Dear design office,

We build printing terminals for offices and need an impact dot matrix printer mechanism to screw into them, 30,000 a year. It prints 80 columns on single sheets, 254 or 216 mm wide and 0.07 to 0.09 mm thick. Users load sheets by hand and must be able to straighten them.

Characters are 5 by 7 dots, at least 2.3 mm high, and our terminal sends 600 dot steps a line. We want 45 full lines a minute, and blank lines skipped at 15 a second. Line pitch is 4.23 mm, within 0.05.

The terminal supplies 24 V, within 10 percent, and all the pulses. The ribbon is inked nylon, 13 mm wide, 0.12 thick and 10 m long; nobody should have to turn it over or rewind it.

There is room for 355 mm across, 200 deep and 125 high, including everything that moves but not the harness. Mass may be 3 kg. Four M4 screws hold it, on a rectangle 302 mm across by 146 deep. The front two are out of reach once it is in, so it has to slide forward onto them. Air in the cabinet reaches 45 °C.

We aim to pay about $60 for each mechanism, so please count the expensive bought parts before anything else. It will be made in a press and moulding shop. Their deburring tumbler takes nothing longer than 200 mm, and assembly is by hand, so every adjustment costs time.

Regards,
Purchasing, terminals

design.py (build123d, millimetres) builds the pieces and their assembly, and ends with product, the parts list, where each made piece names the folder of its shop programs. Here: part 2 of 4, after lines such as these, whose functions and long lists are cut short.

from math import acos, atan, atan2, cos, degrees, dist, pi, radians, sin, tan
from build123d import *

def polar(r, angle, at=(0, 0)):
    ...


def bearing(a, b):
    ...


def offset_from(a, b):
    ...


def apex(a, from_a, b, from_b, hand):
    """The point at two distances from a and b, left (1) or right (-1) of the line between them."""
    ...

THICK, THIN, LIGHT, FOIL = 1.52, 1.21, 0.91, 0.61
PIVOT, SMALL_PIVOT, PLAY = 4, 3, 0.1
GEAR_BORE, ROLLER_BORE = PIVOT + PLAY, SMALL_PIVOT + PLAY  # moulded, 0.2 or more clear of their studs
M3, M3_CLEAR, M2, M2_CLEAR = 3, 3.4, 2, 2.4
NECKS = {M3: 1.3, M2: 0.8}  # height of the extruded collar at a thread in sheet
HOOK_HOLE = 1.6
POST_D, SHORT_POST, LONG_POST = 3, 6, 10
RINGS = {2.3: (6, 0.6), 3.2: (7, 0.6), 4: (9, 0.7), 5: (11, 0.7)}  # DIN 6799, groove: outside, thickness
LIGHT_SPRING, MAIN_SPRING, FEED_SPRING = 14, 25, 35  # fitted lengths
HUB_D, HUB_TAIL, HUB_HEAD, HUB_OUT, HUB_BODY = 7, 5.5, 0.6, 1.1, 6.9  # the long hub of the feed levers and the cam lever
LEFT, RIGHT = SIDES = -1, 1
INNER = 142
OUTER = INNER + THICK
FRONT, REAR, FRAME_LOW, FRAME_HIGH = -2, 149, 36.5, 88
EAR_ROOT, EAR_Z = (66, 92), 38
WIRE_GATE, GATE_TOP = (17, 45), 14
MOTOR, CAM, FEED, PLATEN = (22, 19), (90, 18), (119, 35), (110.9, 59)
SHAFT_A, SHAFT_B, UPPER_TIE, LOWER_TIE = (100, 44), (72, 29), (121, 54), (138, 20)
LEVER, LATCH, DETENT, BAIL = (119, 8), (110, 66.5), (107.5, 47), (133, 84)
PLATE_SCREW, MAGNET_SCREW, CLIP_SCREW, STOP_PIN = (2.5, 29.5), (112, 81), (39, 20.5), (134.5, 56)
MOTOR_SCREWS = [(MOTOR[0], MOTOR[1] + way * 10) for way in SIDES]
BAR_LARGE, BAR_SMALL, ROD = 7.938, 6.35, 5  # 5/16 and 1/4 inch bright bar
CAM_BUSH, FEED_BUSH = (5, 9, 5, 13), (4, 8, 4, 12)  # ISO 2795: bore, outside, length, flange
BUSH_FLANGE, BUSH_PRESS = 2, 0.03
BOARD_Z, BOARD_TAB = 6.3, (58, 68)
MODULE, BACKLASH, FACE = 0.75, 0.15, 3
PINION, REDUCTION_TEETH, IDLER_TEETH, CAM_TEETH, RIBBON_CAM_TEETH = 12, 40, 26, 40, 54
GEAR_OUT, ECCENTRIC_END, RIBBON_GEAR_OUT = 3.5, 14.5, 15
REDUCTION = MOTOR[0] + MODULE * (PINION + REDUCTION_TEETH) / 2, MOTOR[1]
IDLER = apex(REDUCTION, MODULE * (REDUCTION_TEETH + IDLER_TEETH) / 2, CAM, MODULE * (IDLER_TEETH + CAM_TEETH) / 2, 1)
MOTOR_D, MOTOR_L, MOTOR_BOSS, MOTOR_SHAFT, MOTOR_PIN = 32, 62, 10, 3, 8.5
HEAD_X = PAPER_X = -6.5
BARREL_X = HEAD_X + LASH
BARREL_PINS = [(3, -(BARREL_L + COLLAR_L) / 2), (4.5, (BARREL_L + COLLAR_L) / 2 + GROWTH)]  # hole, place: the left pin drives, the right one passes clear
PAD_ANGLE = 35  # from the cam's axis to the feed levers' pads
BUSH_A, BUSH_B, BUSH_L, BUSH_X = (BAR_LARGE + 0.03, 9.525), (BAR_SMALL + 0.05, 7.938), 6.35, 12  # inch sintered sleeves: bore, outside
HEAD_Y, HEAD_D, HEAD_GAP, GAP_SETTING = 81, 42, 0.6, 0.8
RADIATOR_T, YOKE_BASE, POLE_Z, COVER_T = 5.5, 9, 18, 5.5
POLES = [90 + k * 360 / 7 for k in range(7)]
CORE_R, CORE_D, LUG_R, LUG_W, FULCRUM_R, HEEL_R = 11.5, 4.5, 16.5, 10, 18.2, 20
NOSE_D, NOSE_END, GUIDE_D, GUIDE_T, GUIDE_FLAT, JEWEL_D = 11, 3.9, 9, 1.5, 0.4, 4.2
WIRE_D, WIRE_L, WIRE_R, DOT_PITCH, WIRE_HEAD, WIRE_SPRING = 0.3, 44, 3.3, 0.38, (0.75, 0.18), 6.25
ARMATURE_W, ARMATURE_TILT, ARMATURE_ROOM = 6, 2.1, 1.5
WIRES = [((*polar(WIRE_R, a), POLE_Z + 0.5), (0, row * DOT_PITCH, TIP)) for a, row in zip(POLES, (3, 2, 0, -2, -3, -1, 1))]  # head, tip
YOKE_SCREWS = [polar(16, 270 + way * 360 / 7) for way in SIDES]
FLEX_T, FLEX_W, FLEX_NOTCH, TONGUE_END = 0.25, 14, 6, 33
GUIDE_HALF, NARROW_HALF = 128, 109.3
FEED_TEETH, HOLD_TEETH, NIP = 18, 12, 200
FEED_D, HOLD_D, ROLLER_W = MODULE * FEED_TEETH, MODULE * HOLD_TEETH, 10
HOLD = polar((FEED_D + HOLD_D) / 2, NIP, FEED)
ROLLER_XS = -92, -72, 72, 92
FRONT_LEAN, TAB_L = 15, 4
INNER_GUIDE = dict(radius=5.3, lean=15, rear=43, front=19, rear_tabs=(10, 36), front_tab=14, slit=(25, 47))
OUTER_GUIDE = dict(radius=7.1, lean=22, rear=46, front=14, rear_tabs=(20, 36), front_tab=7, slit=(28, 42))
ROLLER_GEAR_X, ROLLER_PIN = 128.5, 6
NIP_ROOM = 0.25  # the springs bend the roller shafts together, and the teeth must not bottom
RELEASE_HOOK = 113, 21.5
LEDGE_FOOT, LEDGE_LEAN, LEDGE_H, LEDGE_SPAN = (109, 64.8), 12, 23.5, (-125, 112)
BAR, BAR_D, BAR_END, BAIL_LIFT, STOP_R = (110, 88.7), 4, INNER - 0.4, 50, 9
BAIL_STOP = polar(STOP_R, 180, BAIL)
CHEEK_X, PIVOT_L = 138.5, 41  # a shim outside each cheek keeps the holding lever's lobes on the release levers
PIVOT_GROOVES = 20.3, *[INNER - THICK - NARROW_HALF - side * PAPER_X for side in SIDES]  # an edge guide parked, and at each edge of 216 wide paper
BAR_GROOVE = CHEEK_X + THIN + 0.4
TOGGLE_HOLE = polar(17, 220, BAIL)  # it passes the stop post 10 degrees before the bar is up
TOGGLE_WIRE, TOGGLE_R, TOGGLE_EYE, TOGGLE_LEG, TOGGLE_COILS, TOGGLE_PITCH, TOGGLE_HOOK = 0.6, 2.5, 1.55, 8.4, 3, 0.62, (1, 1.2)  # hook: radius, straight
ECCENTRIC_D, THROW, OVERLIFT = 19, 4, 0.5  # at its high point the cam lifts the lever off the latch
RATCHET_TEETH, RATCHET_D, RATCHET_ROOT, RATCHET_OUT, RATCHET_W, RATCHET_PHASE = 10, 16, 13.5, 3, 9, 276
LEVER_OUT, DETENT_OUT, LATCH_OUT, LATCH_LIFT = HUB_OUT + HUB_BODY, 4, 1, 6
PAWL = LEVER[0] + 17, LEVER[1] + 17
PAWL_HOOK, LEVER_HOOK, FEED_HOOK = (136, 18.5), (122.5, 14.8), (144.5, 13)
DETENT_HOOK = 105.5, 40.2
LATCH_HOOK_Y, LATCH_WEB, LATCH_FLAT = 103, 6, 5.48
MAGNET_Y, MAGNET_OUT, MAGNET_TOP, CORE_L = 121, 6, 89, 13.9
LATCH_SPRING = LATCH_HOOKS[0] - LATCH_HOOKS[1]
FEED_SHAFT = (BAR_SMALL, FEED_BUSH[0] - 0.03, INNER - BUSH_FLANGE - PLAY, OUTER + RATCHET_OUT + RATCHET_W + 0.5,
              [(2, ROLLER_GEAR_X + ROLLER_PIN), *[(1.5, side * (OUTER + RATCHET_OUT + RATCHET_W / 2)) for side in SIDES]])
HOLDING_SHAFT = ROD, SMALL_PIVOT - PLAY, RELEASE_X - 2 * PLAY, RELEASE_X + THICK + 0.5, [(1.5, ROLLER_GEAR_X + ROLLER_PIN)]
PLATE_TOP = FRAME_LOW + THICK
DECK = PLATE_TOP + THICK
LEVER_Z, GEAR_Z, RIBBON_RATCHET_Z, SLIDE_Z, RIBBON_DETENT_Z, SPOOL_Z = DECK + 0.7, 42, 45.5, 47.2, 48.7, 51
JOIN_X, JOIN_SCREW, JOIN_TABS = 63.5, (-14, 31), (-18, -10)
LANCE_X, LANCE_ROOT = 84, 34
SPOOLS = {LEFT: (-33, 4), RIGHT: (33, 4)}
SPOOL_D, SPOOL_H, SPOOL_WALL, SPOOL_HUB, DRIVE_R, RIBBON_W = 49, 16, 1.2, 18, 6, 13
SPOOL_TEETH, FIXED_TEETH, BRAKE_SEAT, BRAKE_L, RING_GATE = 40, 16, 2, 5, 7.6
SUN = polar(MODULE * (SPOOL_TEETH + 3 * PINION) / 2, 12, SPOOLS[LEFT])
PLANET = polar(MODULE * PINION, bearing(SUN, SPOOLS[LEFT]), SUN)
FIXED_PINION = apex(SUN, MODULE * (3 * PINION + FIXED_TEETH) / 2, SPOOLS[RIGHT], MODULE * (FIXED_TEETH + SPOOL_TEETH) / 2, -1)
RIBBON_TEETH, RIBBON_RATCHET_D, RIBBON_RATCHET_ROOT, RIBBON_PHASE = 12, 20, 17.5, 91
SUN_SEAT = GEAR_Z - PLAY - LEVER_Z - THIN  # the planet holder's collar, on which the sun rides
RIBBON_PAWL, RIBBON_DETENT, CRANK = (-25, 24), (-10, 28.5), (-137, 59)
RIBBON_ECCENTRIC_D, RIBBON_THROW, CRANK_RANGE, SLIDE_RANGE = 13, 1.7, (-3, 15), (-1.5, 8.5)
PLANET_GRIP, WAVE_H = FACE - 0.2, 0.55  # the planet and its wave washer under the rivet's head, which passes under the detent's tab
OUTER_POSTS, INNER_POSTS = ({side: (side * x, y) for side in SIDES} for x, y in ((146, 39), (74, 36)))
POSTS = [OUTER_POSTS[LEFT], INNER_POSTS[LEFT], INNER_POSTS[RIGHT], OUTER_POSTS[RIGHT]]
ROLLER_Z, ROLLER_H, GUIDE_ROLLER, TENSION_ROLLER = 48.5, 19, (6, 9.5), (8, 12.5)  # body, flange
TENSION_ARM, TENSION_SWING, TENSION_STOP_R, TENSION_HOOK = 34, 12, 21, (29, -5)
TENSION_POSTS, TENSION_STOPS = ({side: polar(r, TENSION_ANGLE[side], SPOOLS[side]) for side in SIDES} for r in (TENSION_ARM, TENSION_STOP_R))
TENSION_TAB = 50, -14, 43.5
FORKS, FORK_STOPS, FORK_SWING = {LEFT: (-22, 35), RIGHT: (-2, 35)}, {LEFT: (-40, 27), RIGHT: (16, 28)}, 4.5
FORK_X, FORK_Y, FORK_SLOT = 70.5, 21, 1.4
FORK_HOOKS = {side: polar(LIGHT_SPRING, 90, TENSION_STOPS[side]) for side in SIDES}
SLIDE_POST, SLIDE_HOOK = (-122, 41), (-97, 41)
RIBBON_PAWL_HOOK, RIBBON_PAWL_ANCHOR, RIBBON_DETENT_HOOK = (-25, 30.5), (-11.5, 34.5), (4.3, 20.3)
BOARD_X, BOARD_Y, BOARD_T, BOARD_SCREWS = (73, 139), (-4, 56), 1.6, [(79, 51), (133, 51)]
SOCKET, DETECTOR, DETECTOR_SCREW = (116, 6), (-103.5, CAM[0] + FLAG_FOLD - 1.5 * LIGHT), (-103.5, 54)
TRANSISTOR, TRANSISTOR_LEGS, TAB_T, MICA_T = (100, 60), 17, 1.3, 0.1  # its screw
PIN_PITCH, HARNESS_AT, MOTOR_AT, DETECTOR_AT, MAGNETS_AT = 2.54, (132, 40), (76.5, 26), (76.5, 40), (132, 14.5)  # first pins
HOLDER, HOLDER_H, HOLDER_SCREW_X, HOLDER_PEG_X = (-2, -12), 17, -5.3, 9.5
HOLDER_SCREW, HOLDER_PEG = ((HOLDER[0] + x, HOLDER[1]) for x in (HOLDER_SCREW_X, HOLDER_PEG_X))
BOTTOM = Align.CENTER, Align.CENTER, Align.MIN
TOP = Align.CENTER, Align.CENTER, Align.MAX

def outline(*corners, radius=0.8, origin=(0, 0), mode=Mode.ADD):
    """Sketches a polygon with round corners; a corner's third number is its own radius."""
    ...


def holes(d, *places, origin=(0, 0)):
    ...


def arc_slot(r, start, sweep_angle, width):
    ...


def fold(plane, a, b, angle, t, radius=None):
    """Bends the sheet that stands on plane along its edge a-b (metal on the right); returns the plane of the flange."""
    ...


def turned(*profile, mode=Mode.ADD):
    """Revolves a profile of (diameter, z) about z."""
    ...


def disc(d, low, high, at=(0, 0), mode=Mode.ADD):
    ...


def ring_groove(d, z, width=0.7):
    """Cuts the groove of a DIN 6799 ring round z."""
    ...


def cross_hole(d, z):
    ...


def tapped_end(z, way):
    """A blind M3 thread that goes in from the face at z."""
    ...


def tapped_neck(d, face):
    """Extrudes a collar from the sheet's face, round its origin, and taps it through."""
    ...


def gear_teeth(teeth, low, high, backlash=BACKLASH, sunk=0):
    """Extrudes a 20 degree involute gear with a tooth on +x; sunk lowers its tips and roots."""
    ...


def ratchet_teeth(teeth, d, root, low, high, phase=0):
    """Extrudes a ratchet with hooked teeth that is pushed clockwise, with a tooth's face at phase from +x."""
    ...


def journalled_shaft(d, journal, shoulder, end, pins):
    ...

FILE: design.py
# Paper path


def paper_guide(radius, lean, rear, front, rear_tabs, front_tab, slit, wrap, notch):
    """A U round the feed shaft, with tabs at its ends, a window at each roller and a slit for each edge guide."""
    wide = GUIDE_HALF - 0.05

    def leg(start, end, tabs):
        right = [(wide, start, 0)]
        for y in tabs:
            way = TAB_L / 2 * y / abs(y)
            right += [(wide, y - way, 0), (wide + 1.8, y - way), (wide + 1.8, y + way), (wide, y + way, 0)]
        right += [(wide, end, 1.5)]
        outline(*right, *[(-x, *rest) for x, *rest in right[::-1]], radius=0.5)

    back = Plane((0, *polar(radius + FOIL, -lean)), x_dir=(-1, 0, 0), z_dir=(0, *polar(1, 180 - lean)))
    with BuildPart() as guide:
        with BuildSketch(back):
            leg(0, -rear, [-y for y in rear_tabs])
            with Locations([(side * NARROW_HALF, -sum(slit) / 2) for side in SIDES]):
                SlotOverall(slit[1] - slit[0], 1.5, rotation=90, mode=Mode.SUBTRACT)
        extrude(amount=FOIL)
        with BuildSketch(fold(back, (-wide, 0), (wide, 0), 180 - lean - FRONT_LEAN, FOIL, radius)):
            leg(0, front, [front_tab])
        extrude(amount=FOIL)
        start, end = 180 + FRONT_LEAN, 180 + FRONT_LEAN + wrap
        ahead, behind = polar(notch[0], start - 90), polar(notch[1], end + 90)
        with BuildSketch([Plane.YZ.offset(x) for x in ROLLER_XS]):
            outline((0, 0.5) if notch[1] else (0, 0), ahead, polar(12, start, ahead), polar(20, (start + end) / 2), polar(12, end, behind), *([behind] if notch[1] else []), radius=0)
        extrude(amount=ROLLER_W / 2 + 1, both=True, mode=Mode.SUBTRACT)
    return guide.part


def make_inner_guide():
    return paper_guide(**INNER_GUIDE, wrap=180 - INNER_GUIDE["lean"] - FRONT_LEAN, notch=(7, 7))


def make_outer_guide():
    return paper_guide(**OUTER_GUIDE, wrap=35, notch=(4, 0))


def make_guide_plate():
    with BuildPart() as plate:
        with BuildSketch():
            outline((-12.5, 17.5), (-3, 17.5), (-3, 26), (11, 39), (25, 39), (25, -20.5), (12, -20.5), (-4, -8), (-6.5, -1), (-12.5, 0), radius=1.5)
            holes(7.5, (0, 0))
            holes(BAR_SMALL + PLAY, UPPER_TIE, LOWER_TIE, origin=FEED)
            for guide in (INNER_GUIDE, OUTER_GUIDE):
                legs = [(-guide["lean"], y) for y in guide["rear_tabs"]] + [(180 + FRONT_LEAN, -guide["front_tab"])]
                for angle, along in legs:
                    with Locations(Rot(0, 0, angle) * Pos(guide["radius"] + FOIL / 2, along)):
                        RectangleRounded(LIGHT, TAB_L + 0.5, 0.25, mode=Mode.SUBTRACT)
        extrude(amount=LIGHT)
    return plate.part


def make_feed_shaft():
    return journalled_shaft(*FEED_SHAFT)


def make_holding_shaft():
    return journalled_shaft(*HOLDING_SHAFT)


def tube(d, bore, length):
    with BuildPart() as ring:
        turned((bore, 0), (d, 0), (d, length), (bore, length))
    return ring.part


def make_feed_roller():
    return tube(FEED_D, BAR_SMALL + 0.05, ROLLER_W)


def make_holding_roller():
    return tube(HOLD_D, ROD + 0.05, ROLLER_W)


def roller_gear(teeth, hub, bore, pin, sunk=0):
    with BuildPart() as gear:
        gear_teeth(teeth, 0, FACE + 0.5, backlash=0.35, sunk=sunk)  # they stay in mesh while the rollers are open
        turned((0, FACE + 0.5), (hub, FACE + 0.5), (hub - 0.1, ROLLER_PIN + 2.5), (0, ROLLER_PIN + 2.5))
        disc(bore, 0, 12, mode=Mode.SUBTRACT)
        cross_hole(pin, ROLLER_PIN)
    return gear.part


def make_feed_gear():
    return roller_gear(FEED_TEETH, 10.5, BAR_SMALL + PLAY, 2, NIP_ROOM)


def make_holding_gear():
    return roller_gear(HOLD_TEETH, 7.3, ROD + PLAY, 1.5)


def make_release_lever():
    """Carries the holding rollers below; the paper bar's lobe presses on its top."""
    with BuildPart() as lever:
        with BuildSketch():
            outline((12.6, 20.3, 1), (20.6, 24.6, 1), (22.8, 20.3, 2), (6.5, -4, 5), (-6.8, -12, 3), (-6.8, -23, 3), (-4.5, -29, 3), (-4.5, -36, 2.5), (-11, -36, 2.5),
                    (-17.3, -27, 4), (-17.3, -20, 4), (-4, 5, 6))
            holes(BAR_SMALL + PLAY, (0, 0))
            holes(SMALL_PIVOT, HOLD, origin=UPPER_TIE)
            holes(HOOK_HOLE, RELEASE_HOOK, origin=UPPER_TIE)
        extrude(amount=THICK)
    return lever.part


def make_writing_ledge():
    """Its lower edge lies behind the platen's face; the origin lies between the paper bar's pivots."""
    face = Plane((0, *offset_from(BAIL, LEDGE_FOOT)), x_dir=(1, 0, 0), z_dir=(0, *polar(1, 180 - LEDGE_LEAN)))
    end, low, high = INNER - 2 * THICK, 5, 13
    with BuildPart() as ledge:
        with BuildSketch(face):
            outline((-end + 3, 0), (end - 3, 0), (end - 3, low), (end, low, 0), (end, high, 0), (LEDGE_SPAN[1] + 1, high, 2), (LEDGE_SPAN[1], LEDGE_H, 2),
                    (LEDGE_SPAN[0], LEDGE_H, 2), (LEDGE_SPAN[0] - 1, high, 2), (-end, high, 0), (-end, low, 0), (-end + 3, low))
        extrude(amount=THICK)
        fold(face, (end, high), (end, low), -90, THICK)
        fold(face, (-end, low), (-end, high), -90, THICK)
        root = [(*tuple(face.from_local_coords((0, y, -THICK)))[1:], 0) for y in (low, high)]
        with BuildSketch([Plane.YZ.offset(x) for x in (INNER - THICK, -INNER)]):
            outline(*root, (-15, -7.5, 1.5), (-14, 4, 2), (5.5, 4, 3), (5.5, -8, 3), (-10, -17, 3))
            holes(M3_CLEAR, (0, 0))
            holes(2, BAIL_STOP, origin=BAIL)
        extrude(amount=THICK)
    return ledge.part


def make_holding_lever():
    """The paper bar's lever; raised, its lobes open the rollers. Two toggle springs hold it on its stops, up or down."""
    top, front, rear, end = Plane.XY.offset(9), -3.5, 8, CHEEK_X - THIN
    with BuildPart() as lever:
        with BuildSketch(top):
            outline((-end, front), (end, front), (end, rear), (-end, rear), radius=0)
            holes(2, *[(side * x, 2.2) for side in SIDES for x in (111, 129)])
        extrude(amount=THIN)
        with BuildSketch(fold(top, (125, front), (-125, front), -90, THIN)):
            slits = [corner for side in (RIGHT, LEFT) for x in [-PAPER_X + side * NARROW_HALF]
                     for corner in ((x + 1, 13), (x + 1, 6), (x - 1, 6), (x - 1, 13))]
            outline((-125, 0, 0), (125, 0, 0), (125, 13, 1.5), *slits, (-125, 13, 1.5))
        extrude(amount=THIN)
        fold(top, (end, rear), (end, front), -90, THIN)
        fold(top, (-end, front), (-end, rear), -90, THIN)
        with BuildSketch([Plane.YZ.offset(x) for x in (CHEEK_X, -CHEEK_X - THIN)]):
            outline((rear, 9 - THIN, 0), (front, 9 - THIN, 0), (-9, 5.5, 3), (-27, 9, 3), (-27, 1, 3), (-16, -2, 3), (-16, -14, 2.5), (-10, -14, 3), (-3, -10, 2), (0, -5.5, 2),
                    (5, -4.4, 0), (rear, -1.5, 0))
            with Locations(polar(7, -22)):
                Circle(2.5)
            holes(ROD + PLAY, (0, 0))
            holes(BAR_D + PLAY, BAR, origin=BAIL)
            holes(HOOK_HOLE, TOGGLE_HOLE, origin=BAIL)
            arc_slot(STOP_R, 180, BAIL_LIFT, POST_D + 0.1)
        extrude(amount=THIN)
    return lever.part


def toggle_legs():
    """The bar spring's coil, from its eye; the heading and length of the leg that comes from the eye, and of the one that goes on to the hook."""
    hook = offset_from(BAIL_STOP, TOGGLE_HOLE)
    centre = apex((0, 0), TOGGLE_LEG, hook, TOGGLE_LEG, -1)
    lean, splay = acos((TOGGLE_R - TOGGLE_EYE) / TOGGLE_LEG), acos(TOGGLE_R / TOGGLE_LEG)
    return centre, (bearing((0, 0), centre) + degrees(lean) - 90, TOGGLE_LEG * sin(lean)), (bearing(centre, hook) + 90 - degrees(splay), TOGGLE_LEG * sin(splay) - TOGGLE_HOOK[0])

def make_bar_spring_b():
    """A torsion spring whose legs push apart: its eye lies on the stop post, its hook in the lever's cheek."""
    centre, (first, _), (second, leg) = toggle_legs()
    rise, (bend, straight) = TOGGLE_PITCH * (TOGGLE_COILS + (second - first) % 360 / 360), TOGGLE_HOOK
    with BuildLine() as eye:
        loop = CenterArc((0, 0), TOGGLE_EYE, first, 270)
        Line(loop @ 1, polar(TOGGLE_R, first - 90, centre))
    with BuildLine(Plane((*polar(TOGGLE_R, second - 90, centre), rise), x_dir=(*polar(1, second), 0), z_dir=(*polar(1, second - 90), 0))) as hook:
        FilletPolyline((0, 0), (leg + bend, 0), (leg + bend, bend + straight), radius=bend)
    with BuildPart() as spring:
        disc(2 * TOGGLE_R + TOGGLE_WIRE + 0.02, -0.31, rise + 0.31, at=centre)
        disc(2 * TOGGLE_R - TOGGLE_WIRE - 0.02, -1, rise + 1, at=centre, mode=Mode.SUBTRACT)
        for path in (eye.wire(), hook.wire()):
            with BuildSketch(Plane(path @ 0, z_dir=path % 0)):
                Circle(TOGGLE_WIRE / 2)
            sweep(path=path)
    return spring.part


def make_bar_spring_a():
    return mirror(make_bar_spring_b(), Plane.XY)


def make_paper_bar():
    with BuildPart() as bar:
        Cylinder(BAR_D / 2, 2 * BAR_END)
        chamfer(bar.edges().filter_by(GeomType.CIRCLE), 0.2)
        for side in SIDES:
            ring_groove(3.2, side * BAR_GROOVE)
    return bar.part

def make_pivot_shaft():
    with BuildPart() as shaft:
        Cylinder(ROD / 2, PIVOT_L, align=BOTTOM)
        chamfer(shaft.edges().filter_by(GeomType.CIRCLE), 0.3)
        tapped_end(0, 1)
        for z in PIVOT_GROOVES:
            ring_groove(4, z, 0.9)
    return shaft.part


def make_edge_guide():
    """Parked on its pivot shaft, it leans on the inner guide; moved to a slit, it swings across the chute by its weight."""
    chute = polar(INNER_GUIDE["radius"] - 0.02, -INNER_GUIDE["lean"], offset_from(BAIL, FEED))
    upper, lower = (polar(along, 90 - INNER_GUIDE["lean"], chute) for along in (42, 33))
    with BuildPart() as guide:
        with BuildSketch():
            outline((-4.3, 4.3, 4), (4.3, 4.3, 4), (4.3, -2), (2.05, -2), (2.05, 2.02, 2), (-2.05, 2.02, 2), (-2.05, -5), upper, lower, (-15, lower[1], 2),
                    (-13, -8, 2), (-4.3, -7, 1.5), radius=0.6)
        extrude(amount=FOIL)
    return guide.part


# Line feed


def make_feed_ratchet():
    with BuildPart() as ratchet:
        ratchet_teeth(RATCHET_TEETH, RATCHET_D, RATCHET_ROOT, -RATCHET_W / 2, RATCHET_W / 2, -180 / RATCHET_TEETH)
        for way in SIDES:
            turned((7, way * RATCHET_W / 2), (10.4, way * RATCHET_W / 2), (10.2, way * 1.8), (7.2, way * 1.8), mode=Mode.SUBTRACT)
        Cylinder((FEED_BUSH[0] + PLAY) / 2, RATCHET_W, mode=Mode.SUBTRACT)
        cross_hole(1.5, 0)
    return ratchet.part


def make_feed_lever_b():
    """A greased pad folded from its short arm faces the eccentric; its long arm reaches round the ratchet to the latch."""
    face = polar(ECCENTRIC_D / 2 + THROW - OVERLIFT, PAD_ANGLE, offset_from(LEVER, CAM))
    radius, low, high = THICK / 2, -5, 8.5
    root = polar(THICK + radius, PAD_ANGLE, face)
    tip, heel, relief = (polar(along, PAD_ANGLE + 90, root) for along in (high, low, low - 4))
    with BuildPart() as lever:
        with BuildSketch():
            outline((*tip, 0), (*relief, 2), (*polar(-16, PAD_ANGLE + 90, face), 4), (*polar(-27.2, PAD_ANGLE + 90, face), 3), (8, -5, 4), (28.5, 1.5, 2), (28.5, 8.5, 2),
                    (21.5, 10, 2), (21.5, 30, 8), (11, 49, 2), (8, 53), (6, 53, 0.3), (6, 47, 2), (16.6, 29, 8), (16, 22, 3), (10, 15, 3), (-5, 12, 3), (*polar(3.5, PAD_ANGLE, tip), 1.5))
            holes(HUB_TAIL, (0, 0))
            holes(M3, PAWL, origin=LEVER)
            holes(HOOK_HOLE, LEVER_HOOK, FEED_HOOK, origin=LEVER)
        extrude(amount=THICK)
        pad = fold(Plane.XY, heel, tip, 90, THICK, radius)
        start, wide = pad.to_local_coords(Vector(heel)).X, ECCENTRIC_END - LEVER_OUT - THICK - radius
        with BuildSketch(pad):
            outline((start, 0, 0), (start + high - low, 0, 0), (start + high - low, wide), (start, wide))
        extrude(amount=THICK)
    return lever.part


def make_feed_lever_a():
    return mirror(make_feed_lever_b(), Plane.XY)


def make_feed_pawl():
    """Its nose is square to the line to its pivot, and its throat clears the teeth that follow."""
    with BuildPart() as pawl:
        with BuildSketch():
            outline((-15.1, 3.65, 0.15), (-15.35, -0.5, 1.5), (-11, -3.5, 3), (-3, -4, 1.5), (-3, -9.5, 2.5), (3, -9.5, 2.5), (4.4, 0, 4), (4.4, 4.4, 4), (-2.5, 4.4, 2),
                    (-5.5, 0, 2), (-11.5, 0, 2))
            holes(PIVOT, (0, 0))
            holes(HOOK_HOLE, PAWL_HOOK, origin=PAWL)
        extrude(amount=THICK)
    return pawl.part


def make_paper_detent():
    with BuildPart() as detent:
        with BuildSketch():
            outline((14.3, -5.8, 0.15), (14.9, -2.3, 1.5), (12, 1.5, 3), (2, 4.5, 4), (-4.5, 4.5, 4), (-5, -9.8, 2.5), (1, -9.8, 2.5), (2.5, -4, 1.5), (7, -2.3, 3), (11.5, -3, 2))
            holes(PIVOT, (0, 0))
            holes(HOOK_HOLE, DETENT_HOOK, origin=DETENT)
        extrude(amount=THICK)
    return detent.part


def make_control_lever():
    """A channel: its back is the magnet's armature, the step in its cheek latches the feed lever."""
    back, half = Plane.XY.offset(LATCH_WEB), (LEVER_OUT + 1.4 - LATCH_OUT) / 2
    edge, hook = half - 2 * THIN, LATCH_HOOK_Y - LATCH[0]
    with BuildPart() as lever:
        with BuildSketch(back):
            outline((-edge, 18.5, 0), (edge, 18.5, 0), (edge, -4.2, 0), (2.8, -6), (2.8, hook - 2.8, 2), (-2.8, hook - 2.8, 2), (-2.8, -6), (-edge, -4.2, 0))
            holes(HOOK_HOLE, (0, hook))
        extrude(amount=THIN)
        fold(back, (edge, 18.5), (edge, -4.2), -90, THIN)
        fold(back, (-edge, -4.2), (-edge, 18.5), -90, THIN)
        with BuildSketch([Plane.YZ.offset(x) for x in (half - THIN, -half)]):
            outline((-4.2, LATCH_WEB - THIN, 0), (-4.2, -4.2, 4), (4, -4.2, 2), (7, -2.5, 2), (13.5, -6.2), (14.97, -6.2, 0.15), (14.97, -LATCH_FLAT, 0), (18.5, -LATCH_FLAT), (18.5, LATCH_WEB - THIN, 0))
            holes(PIVOT, (0, 0))
        extrude(amount=THIN)
    return lever.part


def make_magnet_bracket_b():
    """The origin lies on the frame, under the top and beside the core."""
    screws = [offset_from((MAGNET_Y, MAGNET_TOP), place) for place in (MAGNET_SCREW, BAIL)]
    hook = LATCH_HOOK_Y - MAGNET_Y
    with BuildPart() as bracket:
        with BuildSketch(Plane.YZ):
            outline((-13.5, -12.3), (16.5, -12.3), (16.5, -THIN), (-13.5, -THIN), radius=2)
            holes(M3_CLEAR, *screws)
        extrude(amount=THIN)
        fold(Plane.YZ, (-9, -THIN), (8, -THIN), 90, THIN)
        with BuildSketch():
            outline((2 * THIN, 8, 0), (12.5, 8, 1.5), (12.5, -9, 1.5), (7.8, -9), (7.8, hook - 2.7, 2), (2 * THIN, hook - 2.7, 2))
            holes(M3, (MAGNET_OUT, 0))
            holes(HOOK_HOLE, (5.1, hook))
        extrude(amount=THIN)
    return bracket.part


def make_magnet_bracket_a():
    return mirror(make_magnet_bracket_b(), Plane.YZ)


# Ribbon drive


def hanging_tab(x, y, t, length, hole, hole_y, depth, way):
    """Bends a tab down from the edge at x, toward way, with a screw's hole or thread at depth under the sheet."""
    a, b = ((x, y[1]), (x, y[0]))[::way]
    low, high = sorted(-way * v for v in y)
    with BuildSketch(fold(Plane.XY, a, b, -90, t)) as tab:
        outline((low, 0, 0), (high, 0, 0), (high, length, 3), (low, length, 3))
    extrude(tab.sketch, t)
    face = Plane((x + way * t, hole_y, -depth), z_dir=(-way, 0, 0))
    if hole == M3:
        tapped_neck(M3, face)
    else:
        with Locations(face):
            Cylinder(hole / 2, t, align=TOP, mode=Mode.SUBTRACT)


def make_ribbon_plate():
    end, join, ears = INNER - 2 * THICK, JOIN_X + 2 * THICK, JOIN_TABS
    with BuildPart() as plate:
        with BuildSketch():
            outline((-end, -4, 0), (-91, -5, 4), (-71, ears[0], 2), (-join, ears[0], 0), (-join, -8), (-61.5, -8), (-61.5, 38.5, 2), (61.5, 38.5, 2), (61.5, -8),
                    (join, -8), (join, ears[0], 0), (71, ears[0], 2), (91, 3, 3), (113, 5, 3), (119, -4, 3), (end, -4, 0), (end, 9), (142, 9), (150.5, 25, 3),
                    (150.5, 64, 2), (125, 64, 2), (125, 52, 2), (-127, 52, 2), (-127, 64, 2), (-149.5, 64, 2), (-150.5, 40, 3), (-149, 22, 3), (-142, 9), (-end, 9))
            holes(M3, *POSTS, CRANK)
            holes(2, SLIDE_POST)
            with Locations([(side * LANCE_X, LANCE_ROOT) for side in SIDES]):
                Rectangle(12.4, 14.5, align=(Align.CENTER, Align.MAX), mode=Mode.SUBTRACT)
        extrude(amount=THICK)
        for side in SIDES:
            lance, left, right = Plane.XY, -side * LANCE_X - 4.5, -side * LANCE_X + 4.5  # it holds the ribbon frame's arm down
            for angle, edge, length in ((45, ((-left, LANCE_ROOT), (-right, LANCE_ROOT)), 2.5), (-45, ((left, 2.5), (right, 2.5)), 6.5)):
                lance = fold(lance, *edge, angle, THICK)
                with BuildSketch(lance):
                    outline((left, 0, 0), (right, 0, 0), (right, length), (left, length), radius=0 if angle > 0 else 1)
                extrude(amount=THICK)
            hanging_tab(side * end, (-4, 7), THICK, 9.5, M3, PLATE_SCREW[0], FRAME_LOW - PLATE_SCREW[1], side)
            hanging_tab(side * join, ears, THICK, 8, M3_CLEAR, JOIN_SCREW[0], FRAME_LOW - JOIN_SCREW[1], -side)
    return plate.part


def make_ribbon_frame():
    end, ears = JOIN_X - 2 * THICK, JOIN_TABS
    x, y, z = TENSION_TAB
    with BuildPart() as frame:
        with BuildSketch():
            right = [(x - 3.5, y, 0), (x + 3.5, y, 0), (x + 5.5, y), (x + 5.5, ears[0]), (end, ears[0], 0), (end, 23, 1.5), (LANCE_X + 6, 23), (LANCE_X + 6, 29), (end, 29, 1.5), (end, 43, 2)]
            outline(*right, *[(-u, *rest) for u, *rest in right[::-1]], (-44.5, y), (-44.5, -18), (19, -18, 2), (19, -8.5, 2), (36, -8.5, 2), (43, y, 2))
            holes(M3, *SPOOLS.values(), *FORKS.values(), SUN, FIXED_PINION)
            holes(2.5, RIBBON_DETENT)
            holes(2, *TENSION_STOPS.values(), *FORK_STOPS.values())
            holes(M3_CLEAR, HOLDER_SCREW)
            holes(2.5, HOLDER_PEG)
        extrude(amount=THICK)
        for side in SIDES:
            hanging_tab(side * end, ears, THICK, 9.5, M3, JOIN_SCREW[0], PLATE_TOP - JOIN_SCREW[1], side)
            middle = -side * x
            with BuildSketch(fold(Plane.XY, (side * x + 3.5, y), (side * x - 3.5, y), 90, THICK)):
                outline((middle - 3.5, 0, 0), (middle + 3.5, 0, 0), (middle + 3.5, 5.6, 1.5), (middle - 3.5, 5.6, 1.5))
                holes(HOOK_HOLE, (middle, z - DECK - THICK))
            extrude(amount=THICK)
    return frame.part


def make_cam_lever():
    """A bell crank: its leg rides on the ribbon eccentric, its long edge pushes the transmission lever."""
    edge = IDLER[0] + RIBBON_THROW - RIBBON_ECCENTRIC_D / 2 - CRANK[1] - 2 * THICK - 0.02
    with BuildPart() as lever:
        with BuildSketch():
            outline((5, 5, 4.5), (5, -5, 4), (4, -9, 4), (4, -36, 2), (-4, -36, 2), (-10, -28, 3), (-25, -26, 2), (-25, -17, 2), (-19, -15, 2), (-19, edge, 0), (-14.5, edge, 0),
                    (-12.2, edge), (-10, 5, 2))
            holes(HUB_TAIL, (0, 0))
            arc_slot(dist(CRANK, OUTER_POSTS[LEFT]), bearing(CRANK, OUTER_POSTS[LEFT]) - CRANK_RANGE[0], CRANK_RANGE[0] - CRANK_RANGE[1], 5.6)
        extrude(amount=THICK)
        with BuildSketch(fold(Plane.XY, (-19, edge), (-14.5, edge), -90, THICK)):
            outline((-19, 0, 0), (-14.5, 0, 0), (-14.5, 18.5), (-19, 18.5))
        extrude(amount=THICK)
    return lever.part


def make_transmission_lever():
    tab = CRANK[0] + 4 + 2 * THIN + 0.02
    with BuildPart() as lever:
        with BuildSketch():
            outline((-158, 34, 2), (tab, 34), (tab, 25, 0), (-113, 25, 2), (-113, 31.5), (-30, 31.5), (-29.5, 20, 3), (-20.5, 20, 3), (-20, 31.5), (86, 31.5, 2), (86, 44.5, 2),
                    (-158, 44.5, 2))
            with Locations([(x - sum(SLIDE_RANGE) / 2, y) for x, y in POSTS[:3]]):
                SlotCenterToCenter(SLIDE_RANGE[1] - SLIDE_RANGE[0], SMALL_PIVOT + PLAY, mode=Mode.SUBTRACT)
            holes(M3, RIBBON_PAWL)
            holes(HOOK_HOLE, SLIDE_HOOK, RIBBON_PAWL_ANCHOR)
        extrude(amount=THIN)
        with BuildSketch(fold(Plane.XY, (tab, 25), (tab, 31), -90, THIN)):
            outline((25, 0, 0), (31, 0, 0), (31, 7.3), (25, 7.3))
        extrude(amount=THIN)
    return lever.part


def make_ribbon_pawl():
    with BuildPart() as pawl:
        with BuildSketch():
            outline((16.6, -5.35, 0.15), (17.1, -1.6, 1.2), (4.2, 2, 2), (2.8, 9.3, 2), (-2.8, 9.3, 2), (-4.2, 0, 4), (-4.2, -4.2, 3.5), (4, -4.2, 4), (13, -3.2, 2))
            holes(PIVOT, (0, 0))
            holes(HOOK_HOLE, RIBBON_PAWL_HOOK, origin=RIBBON_PAWL)
        extrude(amount=THIN)
    return pawl.part


def make_ribbon_ratchet():
    """The ratchet with the sun gear under it."""
    low = RIBBON_RATCHET_Z - GEAR_Z
    with BuildPart() as ratchet:
        gear_teeth(PINION, 0, low)
        ratchet_teeth(RIBBON_TEETH, RIBBON_RATCHET_D, RIBBON_RATCHET_ROOT, low, low + FACE)
        disc(6, low + FACE, RIBBON_DETENT_Z + 1.3 - GEAR_Z)
        disc(GEAR_BORE, -1, 12, mode=Mode.SUBTRACT)
    return ratchet.part


def make_ribbon_detent():
    """It covers the ratchet, and a tab bent down from it drops into the teeth."""
    tab, edge = (-8.6, -4.5), -14.7
    with BuildPart() as detent:
        with BuildSketch():
            outline((tab[0], edge, 0), (tab[1], edge, 0), (-2.3, edge), (-2.3, -32.5, 6), (8, -36, 9), (17, -28.5, 9), (17.3, -5, 3), (8, -5, 3), (4, 3.7, 3), (-3.7, 3.7, 3),
                    (-3.7, -7.5, 2), (tab[0], -11, 2))
            holes(SMALL_PIVOT, (0, 0))
            holes(HOOK_HOLE, RIBBON_DETENT_HOOK, origin=RIBBON_DETENT)
            arc_slot(dist(RIBBON_DETENT, SUN), bearing(RIBBON_DETENT, SUN), 6, 6.4)
        extrude(amount=THIN)
        with BuildSketch(fold(Plane.XY, (tab[1], edge), (tab[0], edge), -90, THIN)):
            outline((-tab[1], 0, 0), (-tab[0], 0, 0), (-tab[0], 2), (-tab[1], 2), radius=0.3)
        extrude(amount=THIN)
    return detent.part


def make_planet_holder():
    """A wave washer brakes the planet on it, so that the sun carries both round until its tail meets a reverse lever."""
    tail = Rot(0, 0, 40)
    with BuildPart() as holder:
        with BuildSketch():
            Circle(5.2)
            with Locations(Rot(0, 0, bearing(SUN, PLANET))):
                with Locations((dist(SUN, PLANET) / 2, 0)):
                    SlotCenterToCenter(dist(SUN, PLANET), 7.4)
            with Locations(tail * Pos(7.7, 0)):
                RectangleRounded(15.2, 3, 0.4)
            holes(M3, PLANET, origin=SUN)
        extrude(amount=THIN)
        disc(PIVOT + THIN, THIN, THIN + SUN_SEAT)
        disc(PIVOT, 0, THIN + SUN_SEAT, mode=Mode.SUBTRACT)
    return holder.part


def make_planet():
    with BuildPart() as gear:
        gear_teeth(PINION, 0, PLANET_GRIP - WAVE_H)
        disc(GEAR_BORE, 0, FACE, mode=Mode.SUBTRACT)
    return gear.part


def make_fixed_pinion():
    with BuildPart() as gear:
        gear_teeth(FIXED_TEETH, 0, FACE)
        disc(GEAR_BORE, 0, FACE, mode=Mode.SUBTRACT)
    return gear.part


def make_spool_gear():
    """The brake spring sits in its cup, whose rim has a gate for the E-ring; two pins on the rim drive the spool."""
    top = SPOOL_Z - GEAR_Z
    with BuildPart() as gear:
        gear_teeth(SPOOL_TEETH, 0, FACE)
        turned((0, FACE), (15, FACE), (14.6, top), (0, top))
        turned((0, BRAKE_SEAT), (9.2, BRAKE_SEAT), (9.5, top), (0, top), mode=Mode.SUBTRACT)
        with Locations((0, 0, top)):
            Box(RING_GATE, 20, 1.8, align=TOP, mode=Mode.SUBTRACT)
        with Locations([(side * DRIVE_R, 0, top) for side in SIDES]):
            Cone(1.15, 1.05, 4, align=BOTTOM)
        disc(GEAR_BORE, 0, FACE, mode=Mode.SUBTRACT)
    return gear.part


def make_spool():
    top = SPOOL_H - SPOOL_WALL
    with BuildPart() as spool:
        turned((PIVOT + 0.1, 0), (SPOOL_D, 0), (SPOOL_D, SPOOL_WALL), (SPOOL_HUB, SPOOL_WALL), (SPOOL_HUB - 0.3, top), (SPOOL_HUB - 2.4, top), (SPOOL_HUB - 2.7, SPOOL_WALL),
               (7, SPOOL_WALL), (6.7, top), (PIVOT + 0.4, top))
        with PolarLocations(DRIVE_R, 4):
            Cylinder(1.25, SPOOL_WALL, align=BOTTOM, mode=Mode.SUBTRACT)
    return spool.part


def make_spool_flange():
    with BuildPart() as flange:
        turned((PIVOT + 0.1, 0), (SPOOL_HUB - 4.6, 0), (SPOOL_HUB - 4.6, -1), (SPOOL_HUB - 2.5, -1), (SPOOL_HUB - 2.5, 0), (SPOOL_D, 0), (SPOOL_D, SPOOL_WALL - 0.4),
               (SPOOL_D - 0.8, SPOOL_WALL), (PIVOT + 0.1, SPOOL_WALL))
        with PolarLocations(DRIVE_R - 0.9, 4):
            Cylinder(1.1, SPOOL_WALL, align=BOTTOM, mode=Mode.SUBTRACT)
    return flange.part


def ribbon_roller(body, flange):
    """Its flanges are coned, and part across the axis."""
    low, high = PLATEN[1] - ROLLER_Z - RIBBON_W / 2 - 0.4, PLATEN[1] - ROLLER_Z + RIBBON_W / 2 + 0.4
    with BuildPart() as roller:
        turned((ROLLER_BORE, 0), (body, 0), (body, low - 1.6), (flange, low - 1.4), (flange, low - 0.3), (body, low), (body, high), (flange, high + 0.3),
               (flange, ROLLER_H - 0.15), (body, ROLLER_H), (ROLLER_BORE, ROLLER_H))
    return roller.part


def make_guide_roller():
    return ribbon_roller(*GUIDE_ROLLER)


def make_tension_roller():
    return ribbon_roller(*TENSION_ROLLER)


def make_tension_lever():
    with BuildPart() as lever:
        with BuildSketch():
            outline((-5.3, 5.3, 5), (-5.3, -5.3, 5), (21, -9, 4), (31, -8, 3), (38, -3, 3), (38, 4, 3.5), (18, 4.5, 4))
            holes(6, (0, 0))
            holes(M3, (TENSION_ARM, 0))
            holes(HOOK_HOLE, TENSION_HOOK)
            arc_slot(TENSION_STOP_R, 0, -TENSION_SWING, POST_D + 0.1)
        extrude(amount=THIN)
    return lever.part

def reverse_lever(side, *nose):
    """The ribbon's eyelet pulls its fork back, and its nose lets the planet holder go."""
    pivot, hook = FORKS[side], FORK_HOOKS[side]
    inner, outer = FORK_X - 4.5, FORK_X + 4.5
    arm = [(45, 20, 4), (abs(hook[0]) - 3, hook[1] - 3, 2), (abs(hook[0]) + 3, hook[1] - 3, 2), (60, 14, 2), (outer, 14, 2), (outer, FORK_Y, 0), (inner, FORK_Y, 0),
           (inner - 2.5, FORK_Y), (58, 27, 4)]
    left, right = sorted(side * x - pivot[0] for x in (inner, outer))
    with BuildPart() as lever:
        with BuildSketch():
            outline(*[(side * x, *rest) for x, *rest in arm], *nose, origin=pivot)
            holes(PIVOT, (0, 0))
            holes(HOOK_HOLE, hook, origin=pivot)
            arc_slot(dist(pivot, FORK_STOPS[side]), bearing(pivot, FORK_STOPS[side]), -side * FORK_SWING, POST_D + 0.1)
        extrude(amount=THIN)
        with BuildSketch(fold(Plane.XY, (left, FORK_Y - pivot[1]), (right, FORK_Y - pivot[1]), 90, THIN)):
            half = FORK_SLOT / 2
            prongs = [(-4.5, 0, 0), (4.5, 0, 0), (3.6, 27.5), (half, 27.5), (half, 7, 0.6), (-half, 7, 0.6), (-half, 32.5), (-3.6, 32.5)]
            outline(*[((left + right) / 2 + side * x, *rest) for x, *rest in prongs], radius=1)
        extrude(amount=THIN)
    return lever.part


def make_reverse_lever_a():
    return reverse_lever(RIGHT, (22, 33.5, 4), (2, 39.5, 4), (-6.3, 39.5, 3.5), (-6.3, 30, 3), (5, 23.5, 2), (8.2, 19.1, 0), (6.75, 17.85, 0.2), (8.8, 15.6), (12, 19, 2), (11.5, 23, 1))

def make_reverse_lever_b():
    return reverse_lever(LEFT, (-40, 32.5, 4), (-26, 39.5, 4), (-17.5, 39.5, 3.5), (-17.5, 30, 3), (-19.3, 20, 4), (-19.3, 11.3, 0.3), (-23.5, 11.3), (-25, 22.5, 2))


# Board and cable holder


def make_motor_board():
    with BuildPart() as board:
        with BuildSketch():
            outline((BOARD_X[0], BOARD_Y[0]), (BOARD_X[1], BOARD_Y[0]), (BOARD_X[1], BOARD_Y[1]), (BOARD_X[0], BOARD_Y[1]), radius=0, origin=(BOARD_X[0], BOARD_Y[0]))
            holes(3.2, *BOARD_SCREWS, origin=(BOARD_X[0], BOARD_Y[0]))
            holes(1.1, *[(TRANSISTOR[0] + n * PIN_PITCH, TRANSISTOR[1] - TRANSISTOR_LEGS) for n in (-1, 0, 1)], origin=(BOARD_X[0], BOARD_Y[0]))
        extrude(amount=BOARD_T)
    return board.part


def make_cable_holder():
    """Two hollow posts under one back; the flexible cable goes round the left one and out through the slit."""
    with BuildPart() as holder:
        with BuildSketch():
            outline((-9, -4), (15, -4), (15, 4), (-9, 4), radius=1.2)
        extrude(amount=-2)
        with BuildSketch(Plane.XY.offset(-2)):
            outline((-9, -4), (2.5, -4), (2.5, 4), (-9, 4), radius=1.2)
            outline((4, -4), (15, -4), (15, 4), (4, 4), radius=1.2)
        extrude(amount=2 - HOLDER_H, taper=0.7)
        with BuildSketch(Plane.XY.offset(-HOLDER_H)):
            with Locations((HOLDER_PEG_X, 0)):
                RectangleRounded(7.4, 4.6, 1)
            with Locations((-0.7, 0)):
                RectangleRounded(2.8, 4.6, 1)
        extrude(amount=HOLDER_H - 2, taper=0.7, mode=Mode.SUBTRACT)
        disc(2.4, 0, THICK, at=(HOLDER_PEG_X, 0))
        with Locations((HOLDER_SCREW_X, 0, 0)):
            Cone(1.6, 1.85, HOLDER_H, align=TOP, mode=Mode.SUBTRACT)
        disc(4.9, -HOLDER_H, NECKS[M3] + 0.2 - HOLDER_H, at=(HOLDER_SCREW_X, 0), mode=Mode.SUBTRACT)
    return holder.part


def make_holder_plate():
    with BuildPart() as plate:
        with BuildSketch():
            outline((-9.5, -4.4), (15, -4.4), (15, 4.4), (-9.5, 4.4), radius=1.5)
        extrude(amount=THICK)
        tapped_neck(M3, Plane((HOLDER_SCREW_X, 0, THICK)))
    return plate.part



SPRINGS = {"light": (0.3, 3, LIGHT_SPRING), "latch": (0.2, 3, LATCH_SPRING), "feed": (0.6, 4.8, FEED_SPRING), "return": (0.45, 4.4, MAIN_SPRING),
           "slide": (0.35, 4, MAIN_SPRING), "brake": (0.5, 7, BRAKE_L), "wire": (0.1, 0.7, WIRE_SPRING)}  # wire, outside, fitted length


def coil(wire, outside, length):
    return tube(outside, outside - 2 * wire, length)


def make_light_spring():
    return coil(*SPRINGS["light"])


def make_latch_spring():
    return coil(*SPRINGS["latch"])


def make_slide_spring():
    return coil(*SPRINGS["slide"])


def make_feed_spring():
    return coil(*SPRINGS["feed"])


def make_return_spring():
    return coil(*SPRINGS["return"])


def make_brake_spring():
    return coil(*SPRINGS["brake"])


def make_wire_spring():
    return coil(*SPRINGS["wire"])


# Bought parts


def make_screw(d, length):
    """ISO 7045 pan head."""
    head, high = {2: (4, 1.6), 2.2: (4.2, 1.8), 3: (5.6, 2.4)}[d]
    with BuildPart() as screw:
        turned((0, -length), (0.77 * d, -length), (d, 0.12 * d - length), (d, 0), (head, 0), (head, 0.45 * high), (0.6 * head, high), (0, high))
        with Locations((0, 0, high)):
            for angle in (0, 90):
                Box(0.5 * head, 0.11 * head, high, rotation=(0, 0, angle), mode=Mode.SUBTRACT)
    return screw.part


def make_ring(groove):
    """DIN 6799 E-ring, open toward +x."""
    outside, t = RINGS[groove]
    with BuildPart() as ring:
        with BuildSketch():
            Circle(outside / 2)
            Circle(groove / 2, mode=Mode.SUBTRACT)
            with Locations((outside / 2, 0)):
                Rectangle(outside, 0.82 * groove, mode=Mode.SUBTRACT)
        extrude(amount=t)
    return ring.part


def make_spring_pin(d, length):
    """ISO 8752, along x, as its hole squeezes it."""
    with BuildPart() as pin:
        Cylinder(d / 2, length, rotation=(0, 90, 0))
        Cylinder(0.3 * d, length, rotation=(0, 90, 0), mode=Mode.SUBTRACT)
        with Locations((0, d / 2)):
            Box(length, d, 0.12 * d, mode=Mode.SUBTRACT)
    return pin.part


def make_bush(bore, outside, length, flange):
    with BuildPart() as bush:
        turned((bore, BUSH_FLANGE), (flange, BUSH_FLANGE), (flange, 0), (outside + BUSH_PRESS, 0), (outside + BUSH_PRESS, BUSH_FLANGE - length), (bore, BUSH_FLANGE - length))
        rims = bush.edges().filter_by(GeomType.CIRCLE).group_by(Axis.Z)
        chamfer(rims[0] + rims[-1], 0.3)
    return bush.part


def make_sleeve(bore, outside):
    with BuildPart() as sleeve:
        Cylinder((outside + BUSH_PRESS) / 2, BUSH_L)
        chamfer(sleeve.edges().filter_by(GeomType.CIRCLE), 0.3)
        Cylinder(bore / 2, BUSH_L, mode=Mode.SUBTRACT)
    return sleeve.part


def make_power_transistor():
    """TO-220, lying on its back, its legs bent down into the board; the origin lies under its tab's hole."""
    with BuildPart() as transistor:
        with BuildSketch():
            outline((-5, 2.8), (5, 2.8), (5, -12.7), (-5, -12.7), radius=0)
            holes(3.7, (0, 0))
        extrude(amount=TAB_T)
        with Locations((0, -8.1, 0)):
            Box(10, 9.2, 4.5, align=BOTTOM)
        with BuildSketch([Plane.YZ.offset(n * PIN_PITCH) for n in (-1, 0, 1)]):
            knee, foot = -TRANSISTOR_LEGS, -MICA_T - THICK - BOARD_T - 1
            outline((-12, 3, 0), (knee - 0.25, 3, 1.2), (knee - 0.25, foot, 0), (knee + 0.25, foot, 0), (knee + 0.25, 2.5, 0.7), (-12, 2.5, 0))
        extrude(amount=0.4, both=True)
    return transistor.part


def make_mica_washer():
    with BuildPart() as mica:
        with BuildSketch():
            outline((-6.5, 4.3), (6.5, 4.3), (6.5, -13.7), (-6.5, -13.7), radius=0)
            holes(3.2, (0, 0))
        extrude(amount=MICA_T)
    return mica.part


def make_motor():
    with BuildPart() as motor:
        turned((0, -MOTOR_L), (MOTOR_D - 2, -MOTOR_L), (MOTOR_D - 2, 10 - MOTOR_L), (MOTOR_D, 10 - MOTOR_L), (MOTOR_D, -1), (MOTOR_D - 2, 0), (MOTOR_BOSS, 0),
               (MOTOR_BOSS, 2), (MOTOR_SHAFT + 0.04, 2), (MOTOR_SHAFT + 0.04, -8), (0, -8))
        for place in MOTOR_SCREWS:
            disc(M3, -4.5, 0, at=offset_from(MOTOR, place), mode=Mode.SUBTRACT)
    return motor.part


def make_motor_shaft():
    with BuildPart() as shaft:
        disc(MOTOR_SHAFT - 0.01, -7.95, THICK + MOTOR_PIN + 2.5)
        cross_hole(1.5, THICK + MOTOR_PIN)
    return shaft.part


def make_tip_guide():
    with BuildPart() as jewel:
        with BuildSketch():
            Circle((JEWEL_D - PLAY) / 2)
            SlotCenterToCenter(6 * DOT_PITCH + 0.15, 0.5, rotation=90, mode=Mode.SUBTRACT)
        extrude(amount=1)
    return jewel.part


def make_coil_flex():
    """The head's end of the flexible cable: a ring under the coils, notched over the yoke's screws, and a tail that leaves between two lugs and lies on the cover's tongue."""
    tail, half = POLE_Z - YOKE_BASE, FLEX_W / 2
    with BuildPart() as flex:
        with BuildSketch():
            Circle(LUG_R - 0.3)
            outline((-2.4, 0), (2.4, 0), (2.4, -LUG_R - 1), (-2.4, -LUG_R - 1), radius=0)
            holes(GUIDE_D + 1, (0, 0))
            holes(CORE_D + 0.2, *[polar(CORE_R, a) for a in POLES])
            holes(FLEX_NOTCH, *YOKE_SCREWS)
        extrude(amount=FLEX_T)
        with Locations((0, -LUG_R - 1, 0)):
            Box(4.8, FLEX_T, tail, align=BOTTOM)
        with BuildSketch(Plane.XY.offset(tail)):
            right = [(2.4, -LUG_R - 1), (2.4, -HEEL_R), (half, -HEEL_R - 4), (half, -TONGUE_END)]
            outline(*right, *[(-x, y) for x, y in right[::-1]], radius=0)
        extrude(amount=-FLEX_T)
    return flex.part


def band(t, height, *corners):
    """Stands a thin strip upright along a path of (x, y, radius)."""
    with BuildSketch() as plan:
        with BuildLine():
            FilletPolyline([corner[:2] for corner in corners], radius=[corner[2] for corner in corners[1:-1]])
            offset(amount=t / 2)
        make_face()
    extrude(plan.sketch, height)


def make_flexible_cable():
    with BuildPart() as flex:
        wrap = [(-9.15, 5, 0), (-9.15, -4.15, 1.3), (3.25, -4.15, 1.5), (3.25, 28, 8)]
        band(FLEX_T, FLEX_W, *[(HOLDER[0] + x, HOLDER[1] + y, r) for x, y, r in wrap], (84, HOLDER[1] + 28, 15), (97, SOCKET[1], 15), (SOCKET[0] + 13, SOCKET[1]))
        with Locations((*SOCKET, FLEX_W)):
            Box(26, FLEX_T + 0.19, PLATE_TOP - HOLDER_H + 14.1 - BOARD_Z - 3, align=TOP)
    return flex.part


def make_cable_socket():
    with BuildPart() as socket:
        Box(30, 6, 7, align=BOTTOM)
        with Locations((0, -2.5, 7)):
            with GridLocations(2.54, 0, 10, 1):
                Box(1, 1.6, 2.5, align=TOP, mode=Mode.SUBTRACT)
        with Locations((0, 0, 7)):
            Box(26.1, FLEX_T + 0.15, 4, align=TOP, mode=Mode.SUBTRACT)
    return socket.part


def make_detector():
    """A slotted light barrier with a screw lug."""
    screw = offset_from(DETECTOR, DETECTOR_SCREW)
    with BuildPart() as detector:
        with BuildSketch():
            outline((-3.5, 4.7), (3.5, 4.7), (3.5, screw[1] - 3.5), (-3.5, screw[1] - 3.5))
            holes(M3_CLEAR, screw)
        extrude(amount=3)
        with Locations([(0, way * 3.1, 3) for way in SIDES]):
            Box(6, 3.2, 8, align=BOTTOM)
    return detector.part


def make_harness_clip():
    """A nylon P-clip: the wires run along y above x = 0."""
    with BuildPart() as clip:
        with BuildSketch(Plane.XZ):
            with Locations((0, 4.2)):
                Circle(4.2)
            outline((0, 0), (16, 0), (16, 2.6), (0, 2.6), radius=0)
            holes(6, (0, 4.2))
        extrude(amount=5, both=True)
        disc(M3_CLEAR, 0, 3, at=(11, 0), mode=Mode.SUBTRACT)
    return clip.part


def make_edge_strip():
    """Grommet strip along y, on a sheet's lower edge at z = 0"""
    with BuildPart() as strip:
        with BuildSketch(Plane.XZ):
            outline((-0.7, -0.7), (THICK + 0.7, -0.7), (THICK + 0.55, 2.5), (THICK - 0.15, 2.5), (THICK, 0, 0), (0, 0, 0), (0.15, 2.5), (-0.55, 2.5), radius=0.3)
        extrude(amount=(WIRE_GATE[1] - WIRE_GATE[0]) / 2 - 2, both=True)
    return strip.part


def make_ribbon():
    """The right half of the ribbon: wound on its spool, round the tension roller, through the fork, round the corner and along the frame's ear."""
    wound, t = 35, 0.2
    wheels = [(SPOOLS[RIGHT], wound / 2 - 0.3), (TENSION_POSTS[RIGHT], -TENSION_ROLLER[0] / 2 - 0.15), (INNER_POSTS[RIGHT], GUIDE_ROLLER[0] / 2 + 0.15),
              (OUTER_POSTS[RIGHT], -GUIDE_ROLLER[0] / 2 - 0.15)]  # centre, radius: positive if the ribbon goes clockwise
    with BuildPart() as ribbon:
        with BuildSketch():
            with BuildLine():
                ends = []
                for (a, r), (b, q) in zip(wheels, wheels[1:]):
                    angle = bearing(a, b) + degrees(acos((r - q) / dist(a, b)))
                    ends += [polar(r, angle, a), polar(q, angle, b)]
                ends += [polar(-wheels[-1][1], 0, wheels[-1][0])]
                for k in (0, 2, 4):
                    run = Line(ends[k], ends[k + 1])
                    TangentArc(ends[k + 1], ends[k + 2], tangent=run % 1)
                Line(ends[-1], (ends[-1][0], EAR_ROOT[1]))
                offset(amount=t / 2)
            make_face()
            with Locations(SPOOLS[RIGHT]):
                Circle(wound / 2)
            holes(SPOOL_HUB + 0.1, SPOOLS[RIGHT])
        extrude(amount=RIBBON_W / 2, both=True)
    return ribbon.part


# Places

X, Y, Z = (1, 0, 0), (0, 1, 0), (0, 0, 1)
WEST, SOUTH, DOWN = (-1, 0, 0), (0, -1, 0), (0, 0, -1)
CARRIER = Pos(HEAD_X, *CAM)
HEAD = Plane((HEAD_X, HEAD_Y, PLATEN[1]), x_dir=X, z_dir=SOUTH).location
FLIP = Rot(180, 0, 0)


def across(x, at, angle=0, way=RIGHT):
    """At x on the line through at = (y, z); the piece's z points along the line, its x at angle from +y."""
    return Pos(x, *at) * Rot(angle, 0, 0) * Plane((0, 0, 0), x_dir=Y, z_dir=(way, 0, 0)).location


def outboard(side, at, out=0, angle=0):
    """On a frame's outer face, pointing away from it."""
    return across(side * (OUTER + out), at, angle, side)


def layer(side, x, t, at):
    """A flat piece that lies from x outward, the same way round on both sides."""
    return across(x if side == RIGHT else -x - t, at)


def upright(at, z, angle=0):
    return Pos(*at, z) * Rot(0, 0, angle)


def meshed(driver, angle, teeth, wheel, wheel_teeth):
    """The angle at which a wheel stands in mesh with its driver."""
    line = bearing(driver, wheel)
    return line + 180 - 180 / wheel_teeth + (line - angle) * teeth / wheel_teeth


def hung(spring):
    """A spring's place: from its first hook toward its second."""
    return Plane(spring[1], z_dir=Vector(spring[3]) - Vector(spring[1])).location


def copies(name, *numbers):
    return [f"{name}-{n}" for n in numbers]


def each(name, count):
    return copies(name, *range(1, count + 1))


REDUCTION_ANGLE = meshed(IDLER, meshed(CAM, PAD_ANGLE - 90, CAM_TEETH, IDLER, IDLER_TEETH), IDLER_TEETH, REDUCTION, REDUCTION_TEETH)
SPOOL_ANGLE = meshed(PLANET, meshed(SUN, RIBBON_PHASE, PINION, PLANET, PINION), PINION, SPOOLS[LEFT], SPOOL_TEETH)

if __name__ == "__main__":
    cam_angle = {side: PAD_ANGLE + side * 90 for side in SIDES}
    idler_angle = meshed(CAM, cam_angle[LEFT], CAM_TEETH, IDLER, IDLER_TEETH)
    pinion_angle = meshed(REDUCTION, REDUCTION_ANGLE, REDUCTION_TEETH, MOTOR, PINION)
    ribbon_cam_angle = meshed(REDUCTION, REDUCTION_ANGLE, PINION, IDLER, RIBBON_CAM_TEETH)
    ribbon_cam_angle = (ribbon_cam_angle + 180 / RIBBON_CAM_TEETH) % (360 / RIBBON_CAM_TEETH) - 180 / RIBBON_CAM_TEETH
    feed_angle = RATCHET_PHASE + 180 / RATCHET_TEETH
    hold_angle = meshed(FEED, feed_angle, FEED_TEETH, HOLD, HOLD_TEETH) - 1.5  # against the driving flank
    spool_angle = {LEFT: SPOOL_ANGLE, RIGHT: 45}
    collars = [across(BARREL_X + x, CAM, cam_angle[LEFT]) for _, x in BARREL_PINS]
    armatures = [HEAD * Rot(0, 0, a) * Pos(FULCRUM_R, 0, POLE_Z) * Rot(0, ARMATURE_TILT, 0) for a in POLES]
    wires = [HEAD * Plane(head, z_dir=Vector(head) - Vector(tip)).location for head, tip in WIRES]
    lever_x, pawl_x = OUTER + LEVER_OUT + THICK / 2, OUTER + LEVER_OUT + THICK + 1.6
    latch_x = OUTER + (LEVER_OUT + 1.4 + LATCH_OUT) / 2
    toggle_x, transistor_z = INNER - THICK - SHORT_POST + 1.5, BOARD_Z + THICK + MICA_T
    hook_z, holder_z = DECK + SHORT_POST - 1.5, PLATE_TOP - HOLDER_H
    sided = (("A", LEFT), ("B", RIGHT))
